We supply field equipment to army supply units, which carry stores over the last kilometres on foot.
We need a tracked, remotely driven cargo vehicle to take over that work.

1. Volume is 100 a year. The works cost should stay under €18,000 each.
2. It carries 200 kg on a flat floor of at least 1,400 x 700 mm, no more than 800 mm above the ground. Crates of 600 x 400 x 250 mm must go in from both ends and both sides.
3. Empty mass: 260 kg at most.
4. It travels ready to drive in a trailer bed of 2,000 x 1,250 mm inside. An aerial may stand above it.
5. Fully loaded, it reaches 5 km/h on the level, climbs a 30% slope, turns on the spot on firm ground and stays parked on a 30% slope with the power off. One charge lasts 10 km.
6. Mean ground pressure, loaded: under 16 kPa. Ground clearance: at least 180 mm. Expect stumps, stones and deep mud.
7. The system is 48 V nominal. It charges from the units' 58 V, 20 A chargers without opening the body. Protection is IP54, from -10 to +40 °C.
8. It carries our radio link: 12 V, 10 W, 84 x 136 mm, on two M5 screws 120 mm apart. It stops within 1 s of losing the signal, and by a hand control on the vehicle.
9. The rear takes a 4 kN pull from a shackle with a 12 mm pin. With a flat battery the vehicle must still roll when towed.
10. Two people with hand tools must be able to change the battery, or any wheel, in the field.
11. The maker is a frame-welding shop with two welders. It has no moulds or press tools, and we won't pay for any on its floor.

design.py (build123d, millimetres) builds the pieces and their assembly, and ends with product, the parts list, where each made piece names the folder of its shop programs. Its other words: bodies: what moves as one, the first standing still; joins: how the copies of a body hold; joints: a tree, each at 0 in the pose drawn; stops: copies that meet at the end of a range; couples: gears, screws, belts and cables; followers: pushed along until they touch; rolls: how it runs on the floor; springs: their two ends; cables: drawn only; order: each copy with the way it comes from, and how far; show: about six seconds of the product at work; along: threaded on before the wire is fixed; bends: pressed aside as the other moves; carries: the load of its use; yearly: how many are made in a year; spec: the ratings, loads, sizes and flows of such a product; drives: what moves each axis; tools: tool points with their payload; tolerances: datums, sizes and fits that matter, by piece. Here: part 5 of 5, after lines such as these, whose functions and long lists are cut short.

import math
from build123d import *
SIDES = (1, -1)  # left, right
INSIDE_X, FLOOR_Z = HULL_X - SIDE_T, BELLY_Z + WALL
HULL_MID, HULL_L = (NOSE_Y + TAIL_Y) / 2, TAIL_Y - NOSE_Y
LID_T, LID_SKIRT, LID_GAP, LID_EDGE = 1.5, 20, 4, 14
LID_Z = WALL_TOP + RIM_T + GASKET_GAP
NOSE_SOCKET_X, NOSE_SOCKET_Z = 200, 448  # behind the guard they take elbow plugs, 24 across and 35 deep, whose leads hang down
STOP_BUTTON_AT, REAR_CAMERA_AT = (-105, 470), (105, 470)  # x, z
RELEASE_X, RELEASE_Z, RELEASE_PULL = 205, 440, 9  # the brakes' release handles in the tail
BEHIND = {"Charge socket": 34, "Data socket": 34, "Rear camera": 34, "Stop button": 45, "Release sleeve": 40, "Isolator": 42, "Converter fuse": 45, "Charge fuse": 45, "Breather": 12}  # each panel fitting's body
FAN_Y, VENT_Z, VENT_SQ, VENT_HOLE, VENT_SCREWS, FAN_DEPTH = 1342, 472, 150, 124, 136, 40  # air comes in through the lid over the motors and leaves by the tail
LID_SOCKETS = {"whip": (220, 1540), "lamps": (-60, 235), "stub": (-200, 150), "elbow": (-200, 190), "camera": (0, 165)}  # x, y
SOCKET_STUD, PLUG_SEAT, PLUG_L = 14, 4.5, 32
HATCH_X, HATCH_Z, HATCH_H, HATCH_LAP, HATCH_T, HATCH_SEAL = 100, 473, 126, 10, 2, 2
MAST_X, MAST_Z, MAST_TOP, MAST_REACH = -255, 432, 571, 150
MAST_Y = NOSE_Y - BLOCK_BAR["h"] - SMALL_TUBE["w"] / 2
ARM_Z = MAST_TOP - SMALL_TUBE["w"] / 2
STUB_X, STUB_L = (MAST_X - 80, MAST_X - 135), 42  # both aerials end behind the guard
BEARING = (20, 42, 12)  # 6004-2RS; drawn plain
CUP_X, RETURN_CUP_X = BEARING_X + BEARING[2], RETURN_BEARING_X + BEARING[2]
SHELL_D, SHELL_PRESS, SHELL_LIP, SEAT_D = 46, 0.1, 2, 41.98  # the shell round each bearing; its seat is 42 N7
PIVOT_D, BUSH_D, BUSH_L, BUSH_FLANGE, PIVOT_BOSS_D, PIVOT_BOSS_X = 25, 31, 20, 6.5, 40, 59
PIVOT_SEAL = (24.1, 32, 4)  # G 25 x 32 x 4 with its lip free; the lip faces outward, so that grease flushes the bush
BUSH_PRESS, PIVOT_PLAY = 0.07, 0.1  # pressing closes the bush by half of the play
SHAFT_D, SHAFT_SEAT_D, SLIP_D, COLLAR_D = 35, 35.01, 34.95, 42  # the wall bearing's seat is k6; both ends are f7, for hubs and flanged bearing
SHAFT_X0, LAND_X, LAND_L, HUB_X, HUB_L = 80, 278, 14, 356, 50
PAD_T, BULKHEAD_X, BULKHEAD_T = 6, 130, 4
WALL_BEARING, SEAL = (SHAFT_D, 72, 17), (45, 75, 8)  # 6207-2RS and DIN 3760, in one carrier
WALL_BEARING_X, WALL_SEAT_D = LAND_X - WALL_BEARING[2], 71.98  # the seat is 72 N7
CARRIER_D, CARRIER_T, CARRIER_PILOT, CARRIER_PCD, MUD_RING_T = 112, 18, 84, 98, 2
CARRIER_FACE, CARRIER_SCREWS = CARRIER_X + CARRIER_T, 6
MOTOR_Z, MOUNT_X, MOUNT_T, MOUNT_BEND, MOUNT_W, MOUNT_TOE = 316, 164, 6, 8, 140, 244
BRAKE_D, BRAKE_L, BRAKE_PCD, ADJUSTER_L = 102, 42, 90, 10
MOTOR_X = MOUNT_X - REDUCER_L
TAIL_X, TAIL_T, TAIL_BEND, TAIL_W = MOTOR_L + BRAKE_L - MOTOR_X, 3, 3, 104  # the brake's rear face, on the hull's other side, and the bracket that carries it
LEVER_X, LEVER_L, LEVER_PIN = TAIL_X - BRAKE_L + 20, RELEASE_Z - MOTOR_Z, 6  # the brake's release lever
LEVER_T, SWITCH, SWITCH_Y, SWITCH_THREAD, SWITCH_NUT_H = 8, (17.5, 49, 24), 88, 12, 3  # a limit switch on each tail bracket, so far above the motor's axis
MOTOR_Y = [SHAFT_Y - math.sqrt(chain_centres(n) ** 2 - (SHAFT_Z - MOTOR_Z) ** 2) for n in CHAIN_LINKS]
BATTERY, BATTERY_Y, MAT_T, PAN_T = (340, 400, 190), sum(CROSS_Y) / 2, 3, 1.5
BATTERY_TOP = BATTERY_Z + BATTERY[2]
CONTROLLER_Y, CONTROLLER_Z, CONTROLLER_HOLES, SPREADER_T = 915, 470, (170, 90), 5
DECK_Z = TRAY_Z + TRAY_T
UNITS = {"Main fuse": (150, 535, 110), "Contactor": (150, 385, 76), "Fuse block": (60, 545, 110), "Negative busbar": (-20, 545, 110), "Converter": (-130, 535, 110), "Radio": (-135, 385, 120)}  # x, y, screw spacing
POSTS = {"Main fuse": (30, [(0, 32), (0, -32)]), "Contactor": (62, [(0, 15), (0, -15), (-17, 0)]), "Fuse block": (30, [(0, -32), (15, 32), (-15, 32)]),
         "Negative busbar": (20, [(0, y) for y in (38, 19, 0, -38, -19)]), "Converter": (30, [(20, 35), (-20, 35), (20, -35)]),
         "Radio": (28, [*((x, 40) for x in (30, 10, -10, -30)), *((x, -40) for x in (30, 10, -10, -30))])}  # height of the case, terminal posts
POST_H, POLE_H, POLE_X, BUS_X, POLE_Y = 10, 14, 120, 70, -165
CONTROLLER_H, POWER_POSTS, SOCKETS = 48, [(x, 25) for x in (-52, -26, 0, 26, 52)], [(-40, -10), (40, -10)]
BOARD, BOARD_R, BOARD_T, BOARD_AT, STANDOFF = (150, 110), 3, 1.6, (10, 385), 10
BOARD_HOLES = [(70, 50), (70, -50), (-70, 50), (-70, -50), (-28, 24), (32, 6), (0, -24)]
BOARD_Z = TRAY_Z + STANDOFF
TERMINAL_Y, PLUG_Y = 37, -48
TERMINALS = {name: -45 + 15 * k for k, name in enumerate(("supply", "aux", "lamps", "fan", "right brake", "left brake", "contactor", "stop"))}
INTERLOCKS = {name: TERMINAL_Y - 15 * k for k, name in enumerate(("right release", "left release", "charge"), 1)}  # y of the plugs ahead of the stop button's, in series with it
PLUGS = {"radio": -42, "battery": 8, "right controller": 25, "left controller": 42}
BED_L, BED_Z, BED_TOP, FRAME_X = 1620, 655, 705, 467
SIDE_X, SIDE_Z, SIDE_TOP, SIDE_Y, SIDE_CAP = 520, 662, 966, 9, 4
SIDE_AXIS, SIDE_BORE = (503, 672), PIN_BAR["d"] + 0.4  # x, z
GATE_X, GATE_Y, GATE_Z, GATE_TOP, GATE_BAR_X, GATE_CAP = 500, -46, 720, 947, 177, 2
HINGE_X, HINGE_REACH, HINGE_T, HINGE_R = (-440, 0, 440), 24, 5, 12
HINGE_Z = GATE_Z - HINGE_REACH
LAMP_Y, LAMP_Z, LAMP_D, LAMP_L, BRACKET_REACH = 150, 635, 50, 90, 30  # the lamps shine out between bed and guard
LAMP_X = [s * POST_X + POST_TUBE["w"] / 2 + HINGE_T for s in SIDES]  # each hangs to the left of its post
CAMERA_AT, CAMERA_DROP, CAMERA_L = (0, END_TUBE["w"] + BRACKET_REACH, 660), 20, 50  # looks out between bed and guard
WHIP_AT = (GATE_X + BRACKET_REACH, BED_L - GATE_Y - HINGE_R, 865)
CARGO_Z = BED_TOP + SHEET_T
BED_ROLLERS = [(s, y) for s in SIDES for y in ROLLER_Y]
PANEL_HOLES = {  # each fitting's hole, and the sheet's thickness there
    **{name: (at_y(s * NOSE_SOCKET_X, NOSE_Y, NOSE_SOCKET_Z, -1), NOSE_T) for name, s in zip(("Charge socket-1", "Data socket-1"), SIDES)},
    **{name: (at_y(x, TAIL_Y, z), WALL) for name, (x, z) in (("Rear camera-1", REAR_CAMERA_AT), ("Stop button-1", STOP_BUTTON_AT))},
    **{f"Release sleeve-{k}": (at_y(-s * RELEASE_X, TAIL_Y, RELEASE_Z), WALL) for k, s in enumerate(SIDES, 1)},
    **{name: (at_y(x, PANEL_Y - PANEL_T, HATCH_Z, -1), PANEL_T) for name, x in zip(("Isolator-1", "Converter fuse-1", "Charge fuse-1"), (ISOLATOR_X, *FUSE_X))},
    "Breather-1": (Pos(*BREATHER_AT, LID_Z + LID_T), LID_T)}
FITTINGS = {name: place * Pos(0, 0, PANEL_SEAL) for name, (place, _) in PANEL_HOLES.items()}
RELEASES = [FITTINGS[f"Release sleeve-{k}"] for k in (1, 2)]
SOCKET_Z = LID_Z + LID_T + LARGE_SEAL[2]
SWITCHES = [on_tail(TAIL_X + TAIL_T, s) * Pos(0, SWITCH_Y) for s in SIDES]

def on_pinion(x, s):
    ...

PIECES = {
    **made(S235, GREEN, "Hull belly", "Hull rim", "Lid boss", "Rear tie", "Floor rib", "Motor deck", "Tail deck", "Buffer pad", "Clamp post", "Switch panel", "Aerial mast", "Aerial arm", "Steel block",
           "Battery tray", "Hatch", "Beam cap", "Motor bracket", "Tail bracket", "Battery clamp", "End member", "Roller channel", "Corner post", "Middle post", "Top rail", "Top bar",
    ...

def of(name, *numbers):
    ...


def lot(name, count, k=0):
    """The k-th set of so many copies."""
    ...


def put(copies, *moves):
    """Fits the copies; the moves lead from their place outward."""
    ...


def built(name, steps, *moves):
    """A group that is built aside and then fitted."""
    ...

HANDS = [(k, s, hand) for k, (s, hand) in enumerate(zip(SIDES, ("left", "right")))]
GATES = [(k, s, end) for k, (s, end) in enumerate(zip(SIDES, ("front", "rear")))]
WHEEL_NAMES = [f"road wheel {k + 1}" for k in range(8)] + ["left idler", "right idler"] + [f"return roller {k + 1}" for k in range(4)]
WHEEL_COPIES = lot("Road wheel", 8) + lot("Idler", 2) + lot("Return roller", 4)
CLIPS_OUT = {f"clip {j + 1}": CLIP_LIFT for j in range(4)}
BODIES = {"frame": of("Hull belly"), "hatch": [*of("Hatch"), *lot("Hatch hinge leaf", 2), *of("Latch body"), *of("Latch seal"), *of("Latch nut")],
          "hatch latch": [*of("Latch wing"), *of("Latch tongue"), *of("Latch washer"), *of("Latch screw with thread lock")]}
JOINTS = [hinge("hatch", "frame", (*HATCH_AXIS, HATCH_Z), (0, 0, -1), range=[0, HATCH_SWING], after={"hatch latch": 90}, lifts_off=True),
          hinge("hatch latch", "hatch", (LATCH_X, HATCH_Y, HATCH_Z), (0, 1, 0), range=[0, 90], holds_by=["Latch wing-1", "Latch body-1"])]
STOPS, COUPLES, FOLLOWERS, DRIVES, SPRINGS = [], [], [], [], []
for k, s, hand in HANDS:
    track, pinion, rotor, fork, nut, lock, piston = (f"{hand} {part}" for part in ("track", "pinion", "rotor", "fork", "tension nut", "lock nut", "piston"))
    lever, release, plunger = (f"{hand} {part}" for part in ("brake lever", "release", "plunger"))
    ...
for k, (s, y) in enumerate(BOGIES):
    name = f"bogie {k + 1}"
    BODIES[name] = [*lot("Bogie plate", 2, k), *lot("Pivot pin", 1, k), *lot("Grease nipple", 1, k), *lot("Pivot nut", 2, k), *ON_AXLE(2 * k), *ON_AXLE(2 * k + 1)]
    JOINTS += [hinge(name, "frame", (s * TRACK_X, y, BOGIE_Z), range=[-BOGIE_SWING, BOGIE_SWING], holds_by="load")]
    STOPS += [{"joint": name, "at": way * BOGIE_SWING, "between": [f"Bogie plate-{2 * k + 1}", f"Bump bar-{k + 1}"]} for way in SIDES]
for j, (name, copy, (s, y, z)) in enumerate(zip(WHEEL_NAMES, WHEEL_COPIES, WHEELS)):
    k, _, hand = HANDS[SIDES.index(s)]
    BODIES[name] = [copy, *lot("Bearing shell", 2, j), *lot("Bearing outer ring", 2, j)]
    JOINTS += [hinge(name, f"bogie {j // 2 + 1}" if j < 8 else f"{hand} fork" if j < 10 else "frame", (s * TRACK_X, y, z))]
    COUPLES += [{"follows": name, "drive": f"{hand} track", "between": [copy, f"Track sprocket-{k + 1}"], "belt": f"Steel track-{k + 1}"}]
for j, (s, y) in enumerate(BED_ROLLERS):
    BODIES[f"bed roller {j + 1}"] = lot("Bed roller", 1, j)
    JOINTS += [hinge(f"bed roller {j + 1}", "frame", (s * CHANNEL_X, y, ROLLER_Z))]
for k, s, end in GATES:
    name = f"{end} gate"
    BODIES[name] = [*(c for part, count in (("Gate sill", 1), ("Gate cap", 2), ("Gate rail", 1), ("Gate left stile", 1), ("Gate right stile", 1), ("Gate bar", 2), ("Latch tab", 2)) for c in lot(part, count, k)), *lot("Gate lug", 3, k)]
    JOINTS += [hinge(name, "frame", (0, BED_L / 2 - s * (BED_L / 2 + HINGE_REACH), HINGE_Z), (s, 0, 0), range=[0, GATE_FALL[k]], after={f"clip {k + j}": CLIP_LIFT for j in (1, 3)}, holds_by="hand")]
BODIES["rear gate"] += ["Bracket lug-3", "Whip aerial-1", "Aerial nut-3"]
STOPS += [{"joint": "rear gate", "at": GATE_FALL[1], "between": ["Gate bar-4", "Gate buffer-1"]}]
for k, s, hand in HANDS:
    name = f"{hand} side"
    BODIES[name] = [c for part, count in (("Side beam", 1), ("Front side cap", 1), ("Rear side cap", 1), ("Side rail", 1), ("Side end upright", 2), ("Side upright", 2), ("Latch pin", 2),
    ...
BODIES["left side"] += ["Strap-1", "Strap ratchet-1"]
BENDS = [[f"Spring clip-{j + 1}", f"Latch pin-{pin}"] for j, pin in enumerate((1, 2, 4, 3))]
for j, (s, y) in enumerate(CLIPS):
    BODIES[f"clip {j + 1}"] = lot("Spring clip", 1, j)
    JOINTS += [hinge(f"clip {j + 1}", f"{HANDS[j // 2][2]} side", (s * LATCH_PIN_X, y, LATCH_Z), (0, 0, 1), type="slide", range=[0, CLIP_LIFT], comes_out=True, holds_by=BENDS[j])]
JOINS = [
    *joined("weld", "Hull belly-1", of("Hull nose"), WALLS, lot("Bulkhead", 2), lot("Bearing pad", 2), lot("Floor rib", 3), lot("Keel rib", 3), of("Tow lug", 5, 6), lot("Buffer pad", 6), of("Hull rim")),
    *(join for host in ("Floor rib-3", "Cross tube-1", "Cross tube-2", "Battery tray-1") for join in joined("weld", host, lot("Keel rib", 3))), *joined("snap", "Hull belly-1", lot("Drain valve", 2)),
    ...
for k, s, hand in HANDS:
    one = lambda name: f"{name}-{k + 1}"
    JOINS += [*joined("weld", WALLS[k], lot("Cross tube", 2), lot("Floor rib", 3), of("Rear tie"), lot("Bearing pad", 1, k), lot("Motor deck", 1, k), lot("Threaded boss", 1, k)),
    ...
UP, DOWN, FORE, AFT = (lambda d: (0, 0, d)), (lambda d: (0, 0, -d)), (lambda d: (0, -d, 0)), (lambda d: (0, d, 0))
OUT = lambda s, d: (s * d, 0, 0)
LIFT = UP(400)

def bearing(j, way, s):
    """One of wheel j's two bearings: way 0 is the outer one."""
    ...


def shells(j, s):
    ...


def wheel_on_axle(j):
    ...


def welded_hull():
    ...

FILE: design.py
def running_gear(k, s, hand):
    outer, inner = (lambda name, j: of(name, 2 * j + 1)), (lambda name, j: of(name, 2 * j + 2))
    steps = []
    for b in (2 * k, 2 * k + 1):
        bogie = [put(outer("Bogie plate", b)), put(lot("Pivot pin", 1, b), OUT(-s, 40))]
        for j in (2 * b, 2 * b + 1):
            steps += [{"group": WHEEL_NAMES[j], "steps": wheel_on_axle(j)}]
            bogie += [put([f"@{WHEEL_NAMES[j]}"], OUT(-s, 40))]
        bogie += [put([*outer("Pivot nut", b), *outer("Axle nut", 2 * b), *outer("Axle nut", 2 * b + 1)], OUT(s, 30)), put(lot("Grease nipple", 1, b), OUT(s, 20))]
        steps += [put(outer("Pivot bush", b), OUT(s, 50)), put(inner("Pivot bush", b), OUT(-s, 50)), put(outer("Pivot seal", b), OUT(s, 20)), put(inner("Pivot seal", b), OUT(-s, 20)),
                  *built(f"bogie {b + 1}", bogie, OUT(s, 220)), put(inner("Bogie plate", b), OUT(-s, 30), DOWN(200)),
                  put([*inner("Pivot nut", b), *inner("Axle nut", 2 * b), *inner("Axle nut", 2 * b + 1)], OUT(-s, 40))]
    guides, j = (2 * k, 2 * k + 1), 8 + k
    fork = [put(lot("Idler fork", 1, k)), put(lot("Fork cheek", 2, k), AFT(20)), put(lot("Fork bridge", 1, k), UP(40)), put(lot("Fork rib", 3, k), AFT(270)), put(lot("Tension screw", 1, k), FORE(250)),
            *(put([copy], AFT(120)) for copy in (*lot("Tension lock nut", 2, k), *lot("Tension nut", 1, k), *lot("Tension washer", 1, k)))]
    spring = [put(lot("Recoil spring", 1, k)), put(lot("Spring seat", 1, k), AFT(100)), put(lot("Spring piston", 1, k), FORE(100)), put(lot("Tie bolt", 1, k), FORE(280)),
              put(lot("Tie washer", 1, k), AFT(30)), put(lot("Tie nut", 1, k), AFT(30))]
    # The spring is caged under a press, and goes in as a cartridge. With the fork's nuts run back, the track goes on slack.
    steps += [*built(f"{hand} spring", spring, FORE(280)), *built(f"{hand} fork", fork, FORE(250)), put(lot("Guide sleeve", 2, k), OUT(s, 90)),
              put([c for g in guides for c in outer("End washer", g)], OUT(s, 20)), put([c for g in guides for c in inner("End washer", g)], OUT(-s, 20)),
              put(lot("Guide bolt", 2, k), OUT(s, 120)), put(lot("Guide nut", 2, k), OUT(-s, 25)),
              {"group": WHEEL_NAMES[j], "steps": wheel_on_axle(j) + [put(outer("Axle nut", j), OUT(s, 30)), put(inner("Axle nut", j), OUT(-s, 30))]},
              put([f"@{WHEEL_NAMES[j]}"], FORE(200))]
    for r in (2 * k, 2 * k + 1):
        j = 10 + r
        steps += built(WHEEL_NAMES[j], [put([WHEEL_COPIES[j]]), *shells(j, s), bearing(j, 1, s), put(lot("Bearing spacer", 1, r), OUT(s, 100)), bearing(j, 0, s)], OUT(s, 150))
    return steps + [put(lot("Roller washer", 2, k), OUT(s, 50)), put(lot("Roller nut", 2, k), OUT(s, 50))]


def drive_shaft(k, s, hand):
    """The shaft goes in before its seal, so that no keyway passes the lip; the inner bearing is bolted last, where the shaft puts it."""
    one = lambda *names: [f"{name}-{k + 1}" for name in names]
    out = (FORE(200), LIFT)
    cartridge = [put(one("Seal carrier")), put(one("Wall bearing inner ring", "Wall bearing outer ring"), OUT(s, 40)), put(one("Drive shaft"), OUT(s, 240)), put(one("Shaft seal"), OUT(s, 150)),
                 put(one("Shaft spacer"), OUT(-s, 190)), put(lot("Key", 2, k), UP(30))]
    return [put(one("Carrier gasket"), OUT(s, 150)), put(one("Chain wheel"), *out),
            *built(f"{hand} shaft", cartridge, OUT(s, 360)), put(one("Mud ring"), OUT(s, 150)), put(lot("Carrier screw with thread lock", CARRIER_SCREWS, k), OUT(s, 40)),
            put(one("Circlip"), OUT(-s, 100), *out),
            put(one("Flanged bearing housing", "Flanged bearing insert"), OUT(-s, 62), *out), put(lot("Bearing washer", 4, k), OUT(-s, 60), *out), put(lot("Bulkhead bearing bolt", 4, k), OUT(-s, 85), *out),
            put(lot("Bulkhead nut", 4, k), OUT(s, 22), *out), put([*one("Bearing set screw"), *of("Hub set screw with thread lock", 2 * k + 1)], UP(80), *out),
            *built(f"{hand} sprocket", [put(one("Sprocket hub")), put(one("Track sprocket"), OUT(s, 40)), put(lot("Sprocket bolt with thread lock", 6, k), OUT(s, 40))], OUT(s, 100)),
            put(one("End cap"), OUT(s, 20)), put(one("Shaft end bolt with thread lock"), OUT(s, 50))]


def gearmotor(k, s, hand):
    one = lambda *names: [f"{name}-{k + 1}" for name in names]
    tail = [put(one("Tail bracket")), put(one("Release switch", "Release plunger"), OUT(-s, 30)), put(one("Switch nut"), OUT(s, 30))]
    steps = [put(one("Reducer housing", "Reducer output", "Reducer input")), put(one("Motor stator", "Motor rotor"), OUT(-s, 60)), put(lot("Motor screw with thread lock", 4, k), OUT(-s, 160)),
             put(one("Brake body", "Brake disc", "Brake lever"), OUT(-s, 40)), *built(f"{hand} tail bracket", tail, OUT(-s, 40)), put(lot("Brake screw with thread lock", 3, k), OUT(-s, 70)),
             put(one("Cable adjuster"), OUT(-s, 20)), put(one("Adjuster nut"), OUT(s, 9), UP(30)), put(one("Motor bracket"), OUT(s, 60)), put(lot("Reducer bolt with thread lock", 4, k), OUT(s, 40)),
             put(one("Chain pinion"), OUT(s, 50)), put(one("Pinion washer"), OUT(s, 20)), put(one("Pinion bolt with thread lock"), OUT(s, 40)),
             put(of("Hub set screw with thread lock", 2 * k + 2), on_pinion(0, s).y_axis.direction * 30)]
    return [*built(f"{hand} gearmotor", steps, UP(20), OUT(-s, 20), LIFT), put(lot("Lock washer", 22)[12 + 5 * k:][:5], LIFT), put(lot("Foot bolt", 5, k), LIFT),
            {"put": of(f"{hand.title()} drive chain"), "in_place": "wound"}]


def fitting(copy, inward, *then):
    """A panel fitting with its seal and its nut."""
    j, way = list(PANEL_HOLES).index(copy) + 1, PANEL_HOLES[copy][0].z_axis.direction
    parts = [copy, *[copy.replace("sleeve", "handle")] * ("sleeve" in copy)]
    return [put(of("Panel seal", j), way * 120), put(parts, way * 120), put(of("Panel nut", j), way * -inward, *then)]


def electrics():
    tray = [put(of("Electronics tray")), put([*lot("Clinch nut", 12), *lot("Standoff", len(BOARD_HOLES))], DOWN(20)), put([f"{name}-1" for name in (*UNITS, "Vehicle board")], UP(90)), put([*lot("Unit screw with thread lock", 12), *lot("Board screw with thread lock", len(BOARD_HOLES))], UP(80))]
    steps = [step for copy, (place, _) in PANEL_HOLES.items() if copy != "Breather-1" for step in fitting(copy, *((50, LIFT) if place.position.Y < HULL_MID else (140, LIFT)))]
    steps += [put(of("Vent filter"), AFT(40)), put(lot("Vent screw with nylon patch", 4, 1), FORE(140), LIFT)]
    for k, s, hand in HANDS:
        steps += [put(lot("Small bonded seal", 4, k), OUT(s, 10)), put(lot("Controller screw", 4, k), OUT(s, 27)), put(lot("Heat spreader", 1, k), OUT(-s, 50), LIFT), put(lot("Motor controller", 1, k), OUT(-s, 50), LIFT), put(lot("Controller nut", 4, k), OUT(-s, 70), LIFT)]
        steps += [put(of("Small bonded seal", 9 + k), OUT(s, 10)), put(lot("Side screw", 1, k), OUT(s, 20)), put(lot("Side nut", 1, k), OUT(-s, 50), LIFT)]
    return steps + [put(lot("Tray buffer", 4), LIFT), *built("tray", tray, LIFT), put(lot("Tray bolt with thread lock", 4), LIFT), put(of("Battery mat"), LIFT), put(of("Battery"), LIFT),
                    *built("clamp", [put(of("Battery clamp")), put(of("Clamp strip"), DOWN(20))], LIFT), put(of("Lock washer", 23, 24), UP(200)), put(lot("Clamp bolt", 2), UP(200)),
                    put(["Stub aerial-1", "Elbow aerial-1"], FORE(60)), put(lot("Aerial nut", 2), AFT(20))]


def bed():
    steps, frame_steps = [], [put(of("End member")), put(lot("Roller channel", 2), UP(100)), put(of("End member", 2), AFT(40)), put(lot("Bed bearer", 4), UP(60)), put(lot("Bed stringer", 4), UP(60)),
                              put([*lot("Front post", 2), *lot("Rear post", 2), *of("Steel block", 7, 8, 9, 10), *of("Bracket lug", 1, 2, 4)], DOWN(60)), put([*lot("Corner post", 4), *lot("Middle post", 2)], UP(40)),
                              put(lot("Top rail", 2), UP(60)), put(lot("Top bar", 2), UP(60)), put([*of("Corner plate", 1, 3), *lot("Hinge lug", 6)], FORE(40)), put([*of("Corner plate", 2, 4), *lot("Hinge lug", 6, 1)], AFT(40))]
    frame_steps += [put([*lot("Post sleeve", 2), *lot("Rear sleeve", 2)], OUT(1, 60)), put(of("Guard sleeve", 3, 4), FORE(40)), put(of("Guard sleeve", 5, 6), AFT(40))]
    for k, s, hand in HANDS:
        frame_steps += [put(of("Steel block", 3 + 2 * k, 4 + 2 * k), OUT(s, 20)), put(lot("Side pin", 1, k), FORE(40))]
    for j, (s, y) in enumerate(BED_ROLLERS):
        steps += [{"group": f"bed roller {j + 1}", "steps": [put(lot("Roller sleeve", 1, j)), put(lot("Bed roller", 1, j), OUT(s, 110))]}]
        frame_steps += [put([f"@bed roller {j + 1}"], DOWN(60))]
    return steps, frame_steps


def drop_side(k, s, hand):
    """Goes onto its front pin at a slant, swings in, and is bolted at the rear."""
    one = lambda name: lot(name, 1, k)
    side = [put(one("Rear side cap")), put(one("Weld nut"), FORE(20)), put(one("Side beam"), FORE(30)), put(one("Front side cap"), FORE(20)), put([*lot("Side end upright", 2, k), *lot("Side upright", 2, k)], UP(20)),
            put(one("Side rail"), UP(40)), put(of("Latch pin", 2 * k + 1), FORE(20 * s)), put(of("Latch pin", 2 * k + 2), AFT(20 * s))]
    group, fit = built(f"{hand} side", side, AFT(26), OUT(s, 100))
    swing = {"at": [s * SIDE_X, SIDE_Y - SIDE_CAP, SIDE_AXIS[1]], "axis": [0, 0, -s], "angle": 2.5}
    return [group, {**fit, "turn": swing}, put(one("Side shim"), OUT(s, 50)), put(one("Friction washer"), OUT(s, 50)), *(put(one(name), AFT(20)) for name in ("Side sleeve", "Pressure washer", "Side washer")), put(one("Side bolt with thread lock"), AFT(40))]


def bed_and_rails():
    steps, frame_steps = bed()
    for k, s, hand in HANDS:
        frame_steps += [put(lot("Bed roller bolt", 5, k), OUT(s, 140)), put(lot("Bed roller nut", 5, k), OUT(-s, 17), DOWN(30)), put(lot("Work lamp", 1, k), DOWN(60)), put(lot("Lamp bolt with thread lock", 1, k), OUT(-1, 30))]
    frame_steps += [put(of("Front camera"), DOWN(60)), put(of("Aerial nut", 4), UP(60)), put(of("Bed floor"), UP(3), FORE(1700)), put(lot("Floor screw", 16), UP(30))]
    steps += built("bed", frame_steps, UP(250))
    for k, s, hand in HANDS:
        steps += [put([*lot("Front shim", 2, k), *lot("Front eye nut with thread lock", 1, k)], FORE(60)), put(lot("Front post bolt", 1, k), OUT(-s, 90)),
                  put(lot("Rear shim", 1, k), AFT(80)), put(lot("Post washer", 1, k), OUT(s, 20)), put(lot("Rear post bolt with thread lock", 1, k), OUT(s, 80)), *drop_side(k, s, hand)]
    guard = [put(of("Guard top bar")), put([*lot("Guard upright", 2), *lot("Guard inner upright", 2), *lot("Guard end", 2)], DOWN(30)), put([*lot("Guard wing bar", 2), *of("Guard low bar")], FORE(30)), put([*lot("Guard brace", 2), *lot("Guard sleeve", 2)], FORE(30))]
    steps += [*built("guard", guard, FORE(60)), put(lot("Guard washer", 2), FORE(20)), put(lot("Guard bolt", 2), FORE(90)), put(lot("Guard washer", 2, 1), AFT(25)), put(lot("Guard nut", 2), AFT(20))]
    for k, s, end in GATES:
        gate = [put(lot("Gate sill", 1, k)), put(of("Gate cap", 2 * k + 1), OUT(s, 20)), put(of("Gate cap", 2 * k + 2), OUT(-s, 20)), put(lot("Gate lug", 3, k), DOWN(20)),
                put([*lot("Gate left stile", 1, k), *lot("Gate right stile", 1, k), *lot("Gate bar", 2, k)], UP(20)), put(lot("Gate rail", 1, k), UP(40)), put(lot("Latch tab", 2, k), AFT(20 * s)),
                put(lot("Hinge sleeve", 3, k), OUT(s, 20))]
        gate += [put(of("Bracket lug", 3), OUT(1, 20)), put(of("Whip aerial"), UP(30)), put(of("Aerial nut", 3), DOWN(20))] * k
        steps += [*built(f"{end} gate", gate, FORE(100 * s)), put(lot("Hinge bolt", 3, k), OUT(-s, 40)), put(lot("Hinge nut", 3, k), OUT(s, 25))]
    return steps + [put(lot("Spring clip", 4), UP(60))]


ON_LID = [put(of("Lid")), *fitting("Breather-1", 30), put([*of("Cooling fan"), *lot("Large bonded seal", 5)], UP(60)), put(lot("Lid socket", 5), UP(30)), put([*lot("Vent screw with nylon patch", 4), *lot("Socket nut", 5)], DOWN(30))]
LID = [put(of("Lid gasket"), UP(40)), *built("lid", ON_LID, UP(60)), put([*lot("Lock washer", 12), *lot("Cable plug", 5)], UP(20)), put([*lot("Lid eye bolt", 10), *lot("Lid bolt", 2)], UP(40))]
CARGO = [put(["Tool case-1", "Case handle-1"], UP(700)), put(["Top case-1", "Tool case-2"], UP(700)), put(lot("Case latch", 2), FORE(20)), put(lot("Case latch", 2, 1), OUT(1, 10)), put(of("Cargo tub"), UP(500)),
         put(of("Strap ratchet"), OUT(1, 50)), {"put": of("Strap"), "in_place": "tied"}]
HATCH = [put(of("Hatch gasket"), FORE(80)), *built("hatch", [put(of("Hatch")), put(lot("Hatch hinge leaf", 2), FORE(20))], UP(14), FORE(90)), put(of("Latch seal"), FORE(20)), put(["Latch body-1", "Latch wing-1"], FORE(60)),
         *(put(of(name), AFT(gap), LIFT) for name, gap in (("Latch nut", 38), ("Latch tongue", 35), ("Latch washer", 32), ("Latch screw with thread lock", 33)))]
ORDER = [*welded_hull(), *(step for hand in HANDS for step in running_gear(*hand)), *(step for hand in HANDS for step in drive_shaft(*hand)),
         *(step for hand in HANDS for step in gearmotor(*hand)), *electrics(), {"put": lot("Steel track", 2), "in_place": "wound"}, *HATCH, *LID, *bed_and_rails(), *CARGO]

# ---------------------------------------------------------------- cables
# 48 V: battery 51.2 V, 160 A peak - main fuse 150 A - isolator - contactor 200 A - fuse block, 80 A to each motor controller; return over the negative busbar. 25 mm2 to the fuse block and busbar, 10 mm2 on.
# Two short links lead to the fuses beside the isolator, behind the hatch: from its load stud, 10 A for the converter (2.5 mm2); from its battery stud, 25 A for the charge socket in the nose (58 V, 20 A, 4 mm2).
# So the battery charges with the isolator off and the hatch shut. In frost its protection board gives the charger's current to the heater inside until the cells are at +5 °C.
# 12 V, 10 A: the converter supplies the vehicle board, which has a fuse for each branch: radio 2 A, lamps 3 A, fan 2 A, and 5 A for the stop loop, coil and brakes. The radio feeds the two cameras and the data socket in the nose.
# Each motor: three 10 mm2 phases (48 A rated, 90 A for the peak torque) and a cable for its Hall encoder and thermistor, from its own controller. The controllers and the battery's board talk to the vehicle board by CAN.
# The vehicle board switches the contactor's coil (0.5 A), each brake (1.7 A), the lamps (1.7 A) and the fan (1.3 A). Coil and brakes draw through the stop loop (1 mm2): stop button, both release switches and the
# charge socket's break contact in series, each on a plug of its own. Any of them drops the contactor and lets the brakes close; the board reads which, tells the driver, and waits for a new start command.
# For towing, a handle in the tail pulls each brake off by a wire in a conduit, and locks with a twist. The brake's lever then holds its release switch open, so that the robot can't be driven without its brakes.
# Leads leave the hull through sealed sockets in the lid, under the bed and clear of the tracks. To free the lid: take the guard off (two bolts), pull the plugs of lamps, camera and whip, take out the bed's four bolts, and lift it off.
# Cables are tied to walls, posts and bed; the ties, the plugs inside the hull and the slack that lets the lid lift are not drawn


def cable(d, colour, *points, radius=None, first="frame", last="frame", riding=1):
    """A cable along straight runs, with its corners bent to that radius or to four diameters. It starts on the body first; so many points at its end ride on the body last."""
    points = [Vector(p) for p in points]
    ways = [(b - a).normalized() for a, b in zip(points, points[1:])]
    stops = [(points[0], ways[0])]
    for corner, before, after in zip(points[1:], ways, ways[1:]):
        lead = (radius or 4 * d) * math.tan(math.radians(before.get_angle(after)) / 2)
        stops += [(corner - before * lead, before), (corner + after * lead, after)]
    stops += [(points[-1], ways[-1])]
    bodies = [first, *["frame"] * (len(stops) - 2 * riding), *[last] * (2 * riding - 1)]
    return {"d": d, "finish": f"{colour} rubber", "through": [[body, [round(v, 2) for v in p], [round(v, 4) for v in way]] for body, (p, way) in zip(bodies, stops)]}


def post(name, k):
    height, posts = POSTS[name]
    return UNITS[name][0] + posts[k][0], UNITS[name][1] + posts[k][1], DECK_Z + height + POST_H


def on_board(name):
    x, y = (TERMINALS[name], TERMINAL_Y) if name in TERMINALS else (TERMINALS["stop"], INTERLOCKS[name]) if name in INTERLOCKS else (PLUGS[name], PLUG_Y)
    return BOARD_AT[0] + x, BOARD_AT[1] + y, BOARD_Z + BOARD_T


def on_battery(x):
    return x, BATTERY_Y + POLE_Y, BATTERY_TOP + POLE_H


def rising(point, z):
    return [point, (*point[:2], z)]


def over(start, end, z, *between):
    """Up from one terminal, across at height z, and down onto the other."""
    return [*rising(start, z), *((x, y, z) for x, y in between), *reversed(rising(end, z))]


def from_controller(s, spot, reach):
    x, y, z = s * (INSIDE_X - SPREADER_T - CONTROLLER_H - POST_H), CONTROLLER_Y + spot[0], CONTROLLER_Z + spot[1]
    return [(x, y, z), (x - s * reach, y, z)]


def from_panel(name, reach, aside=0, rise=0):
    return [tuple((FITTINGS[f"{name}-1"] * Pos(aside, rise, -BEHIND[name] - z)).position) for z in (0, reach)]


def to_lid(start, name, *between):
    return [*rising(start, LID_CABLE_Z), *((x, y, LID_CABLE_Z) for x, y in between), (*LID_SOCKETS[name], LID_CABLE_Z), (*LID_SOCKETS[name], SOCKET_Z - SOCKET_STUD)]


def from_plug(name, z):
    return rising((*LID_SOCKETS[name], SOCKET_Z + PLUG_SEAT + PLUG_L), z)


def into(start, z, lead, *between):
    """Up from a terminal, across at height z, and along the lead into its fitting."""
    return [*rising(start, z), *((x, y, z) for x, y in between), *reversed(lead)]


POWER_Z, SIGNAL_Z, LID_CABLE_Z, LENS_Z, GATE_AXIS_Y = CONTROLLER_Z + POWER_POSTS[0][1], CONTROLLER_Z + SOCKETS[0][1], 515, CAMERA_AT[2] - CAMERA_DROP, BED_L + HINGE_REACH
LAMP_BACK, CONDUIT_BEND = LAMP_Y + LAMP_D / 2, 48
CABLES = [
    cable(10, "red", *over(on_battery(POLE_X), post("Main fuse", 0), 500)), cable(10, "black", *over(on_battery(-POLE_X), post("Negative busbar", 0), 500)),
    cable(10, "red", *into(post("Main fuse", 1), HATCH_Z, from_panel("Isolator", 150, -5.5))), cable(10, "red", *into(post("Contactor", 1), 420, from_panel("Isolator", 90, 5.5))),
    cable(10, "red", *over(post("Contactor", 0), post("Fuse block", 0), DECK_Z + 125)),
    cable(4, "red", *from_panel("Isolator", 20, 4, 8), *reversed(from_panel("Converter fuse", 17, 0, 8))), cable(4, "red", *into(post("Converter", 0), HATCH_Z - 6, from_panel("Converter fuse", 40, 0, -6))),
    cable(4, "black", *over(post("Negative busbar", 3), post("Converter", 1), DECK_Z + 75)),
    cable(5, "red", *from_panel("Isolator", 28, -4, -8), *reversed(from_panel("Charge fuse", 25, -4, -8))), cable(5, "red", *from_panel("Charge fuse", 30, 4, 6), *reversed(from_panel("Charge socket", 97, -5))),
    cable(5, "black", *into(post("Negative busbar", 4), NOSE_SOCKET_Z, from_panel("Charge socket", 140, 5))), cable(5, "yellow", *into(on_board("charge"), NOSE_SOCKET_Z - 7, from_panel("Charge socket", 170, 0, -7))),
    cable(6, "black", *over(post("Converter", 2), on_board("supply"), DECK_Z + 85)), cable(5, "black", *over(on_board("aux"), post("Radio", 0), DECK_Z + 70)),
    cable(4, "grey", *over(on_board("radio"), post("Radio", 4), DECK_Z + 65)), cable(4, "black", *over(on_board("contactor"), post("Contactor", 2), DECK_Z + 110)),
    cable(4, "grey", *over(on_board("battery"), on_battery(BUS_X), 480)), cable(6, "yellow", *into(on_board("stop"), STOP_BUTTON_AT[1], from_panel("Stop button", 1000))),
    cable(4, "black", *over(on_board("fan"), (52, FAN_Y - 52, LID_Z + LID_T - FAN_DEPTH), 510)),
    cable(4, "black", *into(post("Radio", 5), NOSE_SOCKET_Z, from_panel("Data socket", 120))), cable(4, "black", *into(post("Radio", 1), REAR_CAMERA_AT[1], from_panel("Rear camera", 360), (-40, 640), (-40, 1200))),
    cable(3, "black", *to_lid(post("Radio", 2), "whip", (-100, 640), (-100, 1400))), cable(4.5, "black", *to_lid(on_board("lamps"), "lamps")),
    cable(3, "black", *to_lid(post("Radio", 6), "stub")), cable(3, "black", *to_lid(post("Radio", 7), "elbow")), cable(4, "black", *to_lid(post("Radio", 3), "camera")),
    # the aerials' leads lie on the lid and on top of the aerial arm
    *(cable(3, "black", *from_plug(name, 627), (lane, 125, 627), (lane, 100, MAST_TOP + 2), (lane, y, MAST_TOP + 2), (x + 26, y, MAST_TOP + 2), (x + 26, 98, MAST_TOP + 2), (x, 98, ARM_Z), (x, MAST_Y + 20.5, ARM_Z))
      for name, x, lane, y in zip(("stub", "elbow"), STUB_X, (-200, -160), (MAST_Y + 4, MAST_Y - 4))),
    cable(4.5, "black", *from_plug("lamps", LAMP_Z), (LID_SOCKETS["lamps"][0], LAMP_BACK, LAMP_Z)),
    cable(4.5, "black", *((x, y, LAMP_Z) for x, ys in ((LAMP_X[1] + 75, (LAMP_BACK, LAMP_BACK + 25)), (LAMP_X[0] + 25, (LAMP_BACK + 25, LAMP_BACK))) for y in ys)),
    cable(4, "black", *from_plug("camera", LENS_Z), (0, CAMERA_AT[1] + CAMERA_L / 2, LENS_Z)),
    # the whip's lead passes under the bed's end and twists along the gate's axis
    cable(3, "black", *from_plug("whip", 646), (285, BED_L + 4, 646), (285, BED_L + 4, HINGE_Z), (265, GATE_AXIS_Y, HINGE_Z), (70, GATE_AXIS_Y, HINGE_Z),
          (70, BED_L - GATE_Y + 14, HINGE_Z + 12), (100, BED_L - GATE_Y + 3, GATE_Z + 12), (GATE_X - 10, BED_L - GATE_Y + 3, GATE_Z + 12), (GATE_X - 10, BED_L - GATE_Y + 3, 795), (GATE_X + 14, BED_L - GATE_Y + 3, 810), (*WHIP_AT[:2], 830),
          (*WHIP_AT[:2], WHIP_AT[2] - 13), last="rear gate", riding=8),
]

for k, s, hand in HANDS:
    box_x, box_z, brake_x, brake_y, tail = s * (MOTOR_X - 75), MOTOR_Z + 84, -s * TAIL_X, MOTOR_Y[k] + 15, RELEASES[k].position.Y
    pull = lambda x, y: [(-s * x, MOTOR_Y[k], RELEASE_Z), (-s * RELEASE_X, MOTOR_Y[k], RELEASE_Z), (-s * RELEASE_X, y, RELEASE_Z)]
    switch = [tuple((SWITCHES[k] * Pos(s * (SWITCH[0] / 2 + reach), 0, SWITCH[2] / 2)).position) for reach in (0, 25)]
    CABLES += [cable(7, "red", *into(post("Fuse block", 1 + k), POWER_Z, from_controller(s, POWER_POSTS[0], 35))), cable(7, "black", *into(post("Negative busbar", 1 + k), POWER_Z + 12, from_controller(s, POWER_POSTS[1], 60))),
               *(cable(7, "orange", *into((box_x + s * 18, MOTOR_Y[k] + 18 * (1 - j), box_z), POWER_Z, from_controller(s, POWER_POSTS[2 + j], 62 - 14 * j))) for j in range(3)),
               cable(5, "grey", *into((box_x - s * 15, MOTOR_Y[k], box_z), SIGNAL_Z + 12, from_controller(s, SOCKETS[1], 30))),
               cable(4, "grey", *into(on_board(f"{hand} controller"), SIGNAL_Z, from_controller(s, SOCKETS[0], 22), (s * 183, 640))),
               cable(5, "black", *into(on_board(f"{hand} brake"), 480, [(brake_x, brake_y, MOTOR_Z + 15), (brake_x - s * 24, brake_y, MOTOR_Z + 15), (brake_x - s * 24, brake_y, 480)], (brake_x - s * 24, 640))),
               cable(5, "yellow", *into(on_board(f"{hand} release"), 487, [*switch, (*switch[1][:2], 487)], (switch[1][0], 640))),
               cable(2, "grey", *pull(LEVER_X + LEVER_T / 2, tail - 30), radius=CONDUIT_BEND, first=f"{hand} brake lever", last=f"{hand} release"),
               cable(6, "black", *pull(TAIL_X + TAIL_T + ADJUSTER_L, tail - BEHIND["Release sleeve"]), radius=CONDUIT_BEND)]

product = {
    "name": "Tracked unmanned cargo ground vehicle (robot)",
    "yearly": 100,
    "pieces": PIECES,
    "bodies": BODIES,
    "joins": JOINS,
    "joints": JOINTS,
    "stops": STOPS,
    "couples": COUPLES,
    "followers": FOLLOWERS,
    "bends": BENDS,
    "springs": SPRINGS,
    "drives": DRIVES,
    "cables": CABLES,
    "rolls": {"along": [0, -1, 0], "wheels": [[f"{hand} track", f"Track sprocket-{k + 1}"] for k, s, hand in HANDS]},
    "tools": [{"on": "Bed floor-1", "at": [0, BED_L / 2, CARGO_Z], "payload_kg": 200}],
    "carries": [{"on": ["Bed floor-1"], "newtons": 2000}],
    "order": ORDER,
    "show": [{"move": {"roll": 1200}, "seconds": 2, "steady": True}, {"move": CLIPS_OUT, "seconds": 0.3}, {"move": {"front gate": 90, "rear gate": 90}, "seconds": 0.7}, {"move": {"right side": 180}, "seconds": 0.8},
             {"move": {"right side": 0}, "seconds": 0.6}, {"move": {"front gate": 0, "rear gate": 0}, "seconds": 0.5}, {"move": dict.fromkeys(CLIPS_OUT, 0), "seconds": 0.3}, {"move": {"roll": 0}, "seconds": 1.5, "steady": True}],
    "tolerances": {
        "Pivot boss": {"features": [{"at": [BUSH_D / 2, 0, PIVOT_BOSS_X - 10], "size": "H7"}]},
        "Pivot bush": {"features": [{"at": [(BUSH_D + BUSH_PRESS) / 2, 0, -10], "size": "js7"}, {"at": [PIVOT_D / 2, 0, -10], "size": "H7"}, {"at": [PIVOT_SEAL[1] / 2, 0, BUSH_FLANGE - 2], "size": "H8"}]},
        "Pivot pin": {"features": [{"at": [(PIVOT_D - PIVOT_PLAY) / 2, 0, PIVOT_BOSS_X - 10], "size": "h8", "ra": 0.8}]},
        "Bearing shell": {"features": [{"at": [SEAT_D / 2, 0, BEARING[2] / 2], "size": "JS7"}]},
        "Wheel axle": {"features": [{"at": [BEARING[0] / 2, 0, s * (CUP_X - 6)], "size": "h7"} for s in SIDES]},
        "Stub axle": {"features": [{"at": [BEARING[0] / 2, 0, 0], "size": "h7"}]},
        "Drive shaft": {"features": [{"at": [SHAFT_SEAT_D / 2, 0, LAND_X - 8], "size": "js6"}, {"at": [SEAL[0] / 2, 0, LAND_X + 6], "size": "h9", "ra": 0.4}]},
        "Seal carrier": {"features": [{"at": [WALL_SEAT_D / 2, 0, 0], "size": "JS7"}, {"at": [SEAL[1] / 2, 0, CARRIER_T - 4], "size": "H8"}]},
        "Bearing pad": {"features": [{"at": [CARRIER_PILOT / 2, 0, PAD_T / 2], "size": "H8"}]}},
    "spec": {"grams": 260000,
             "volts": 48, "watts": 4000, "ip": 54, "loads": [{"on": "Tow lug-5", "newtons": 4000, "way": [0, 1, 0]}]},  # the peak pull of both tracks
}
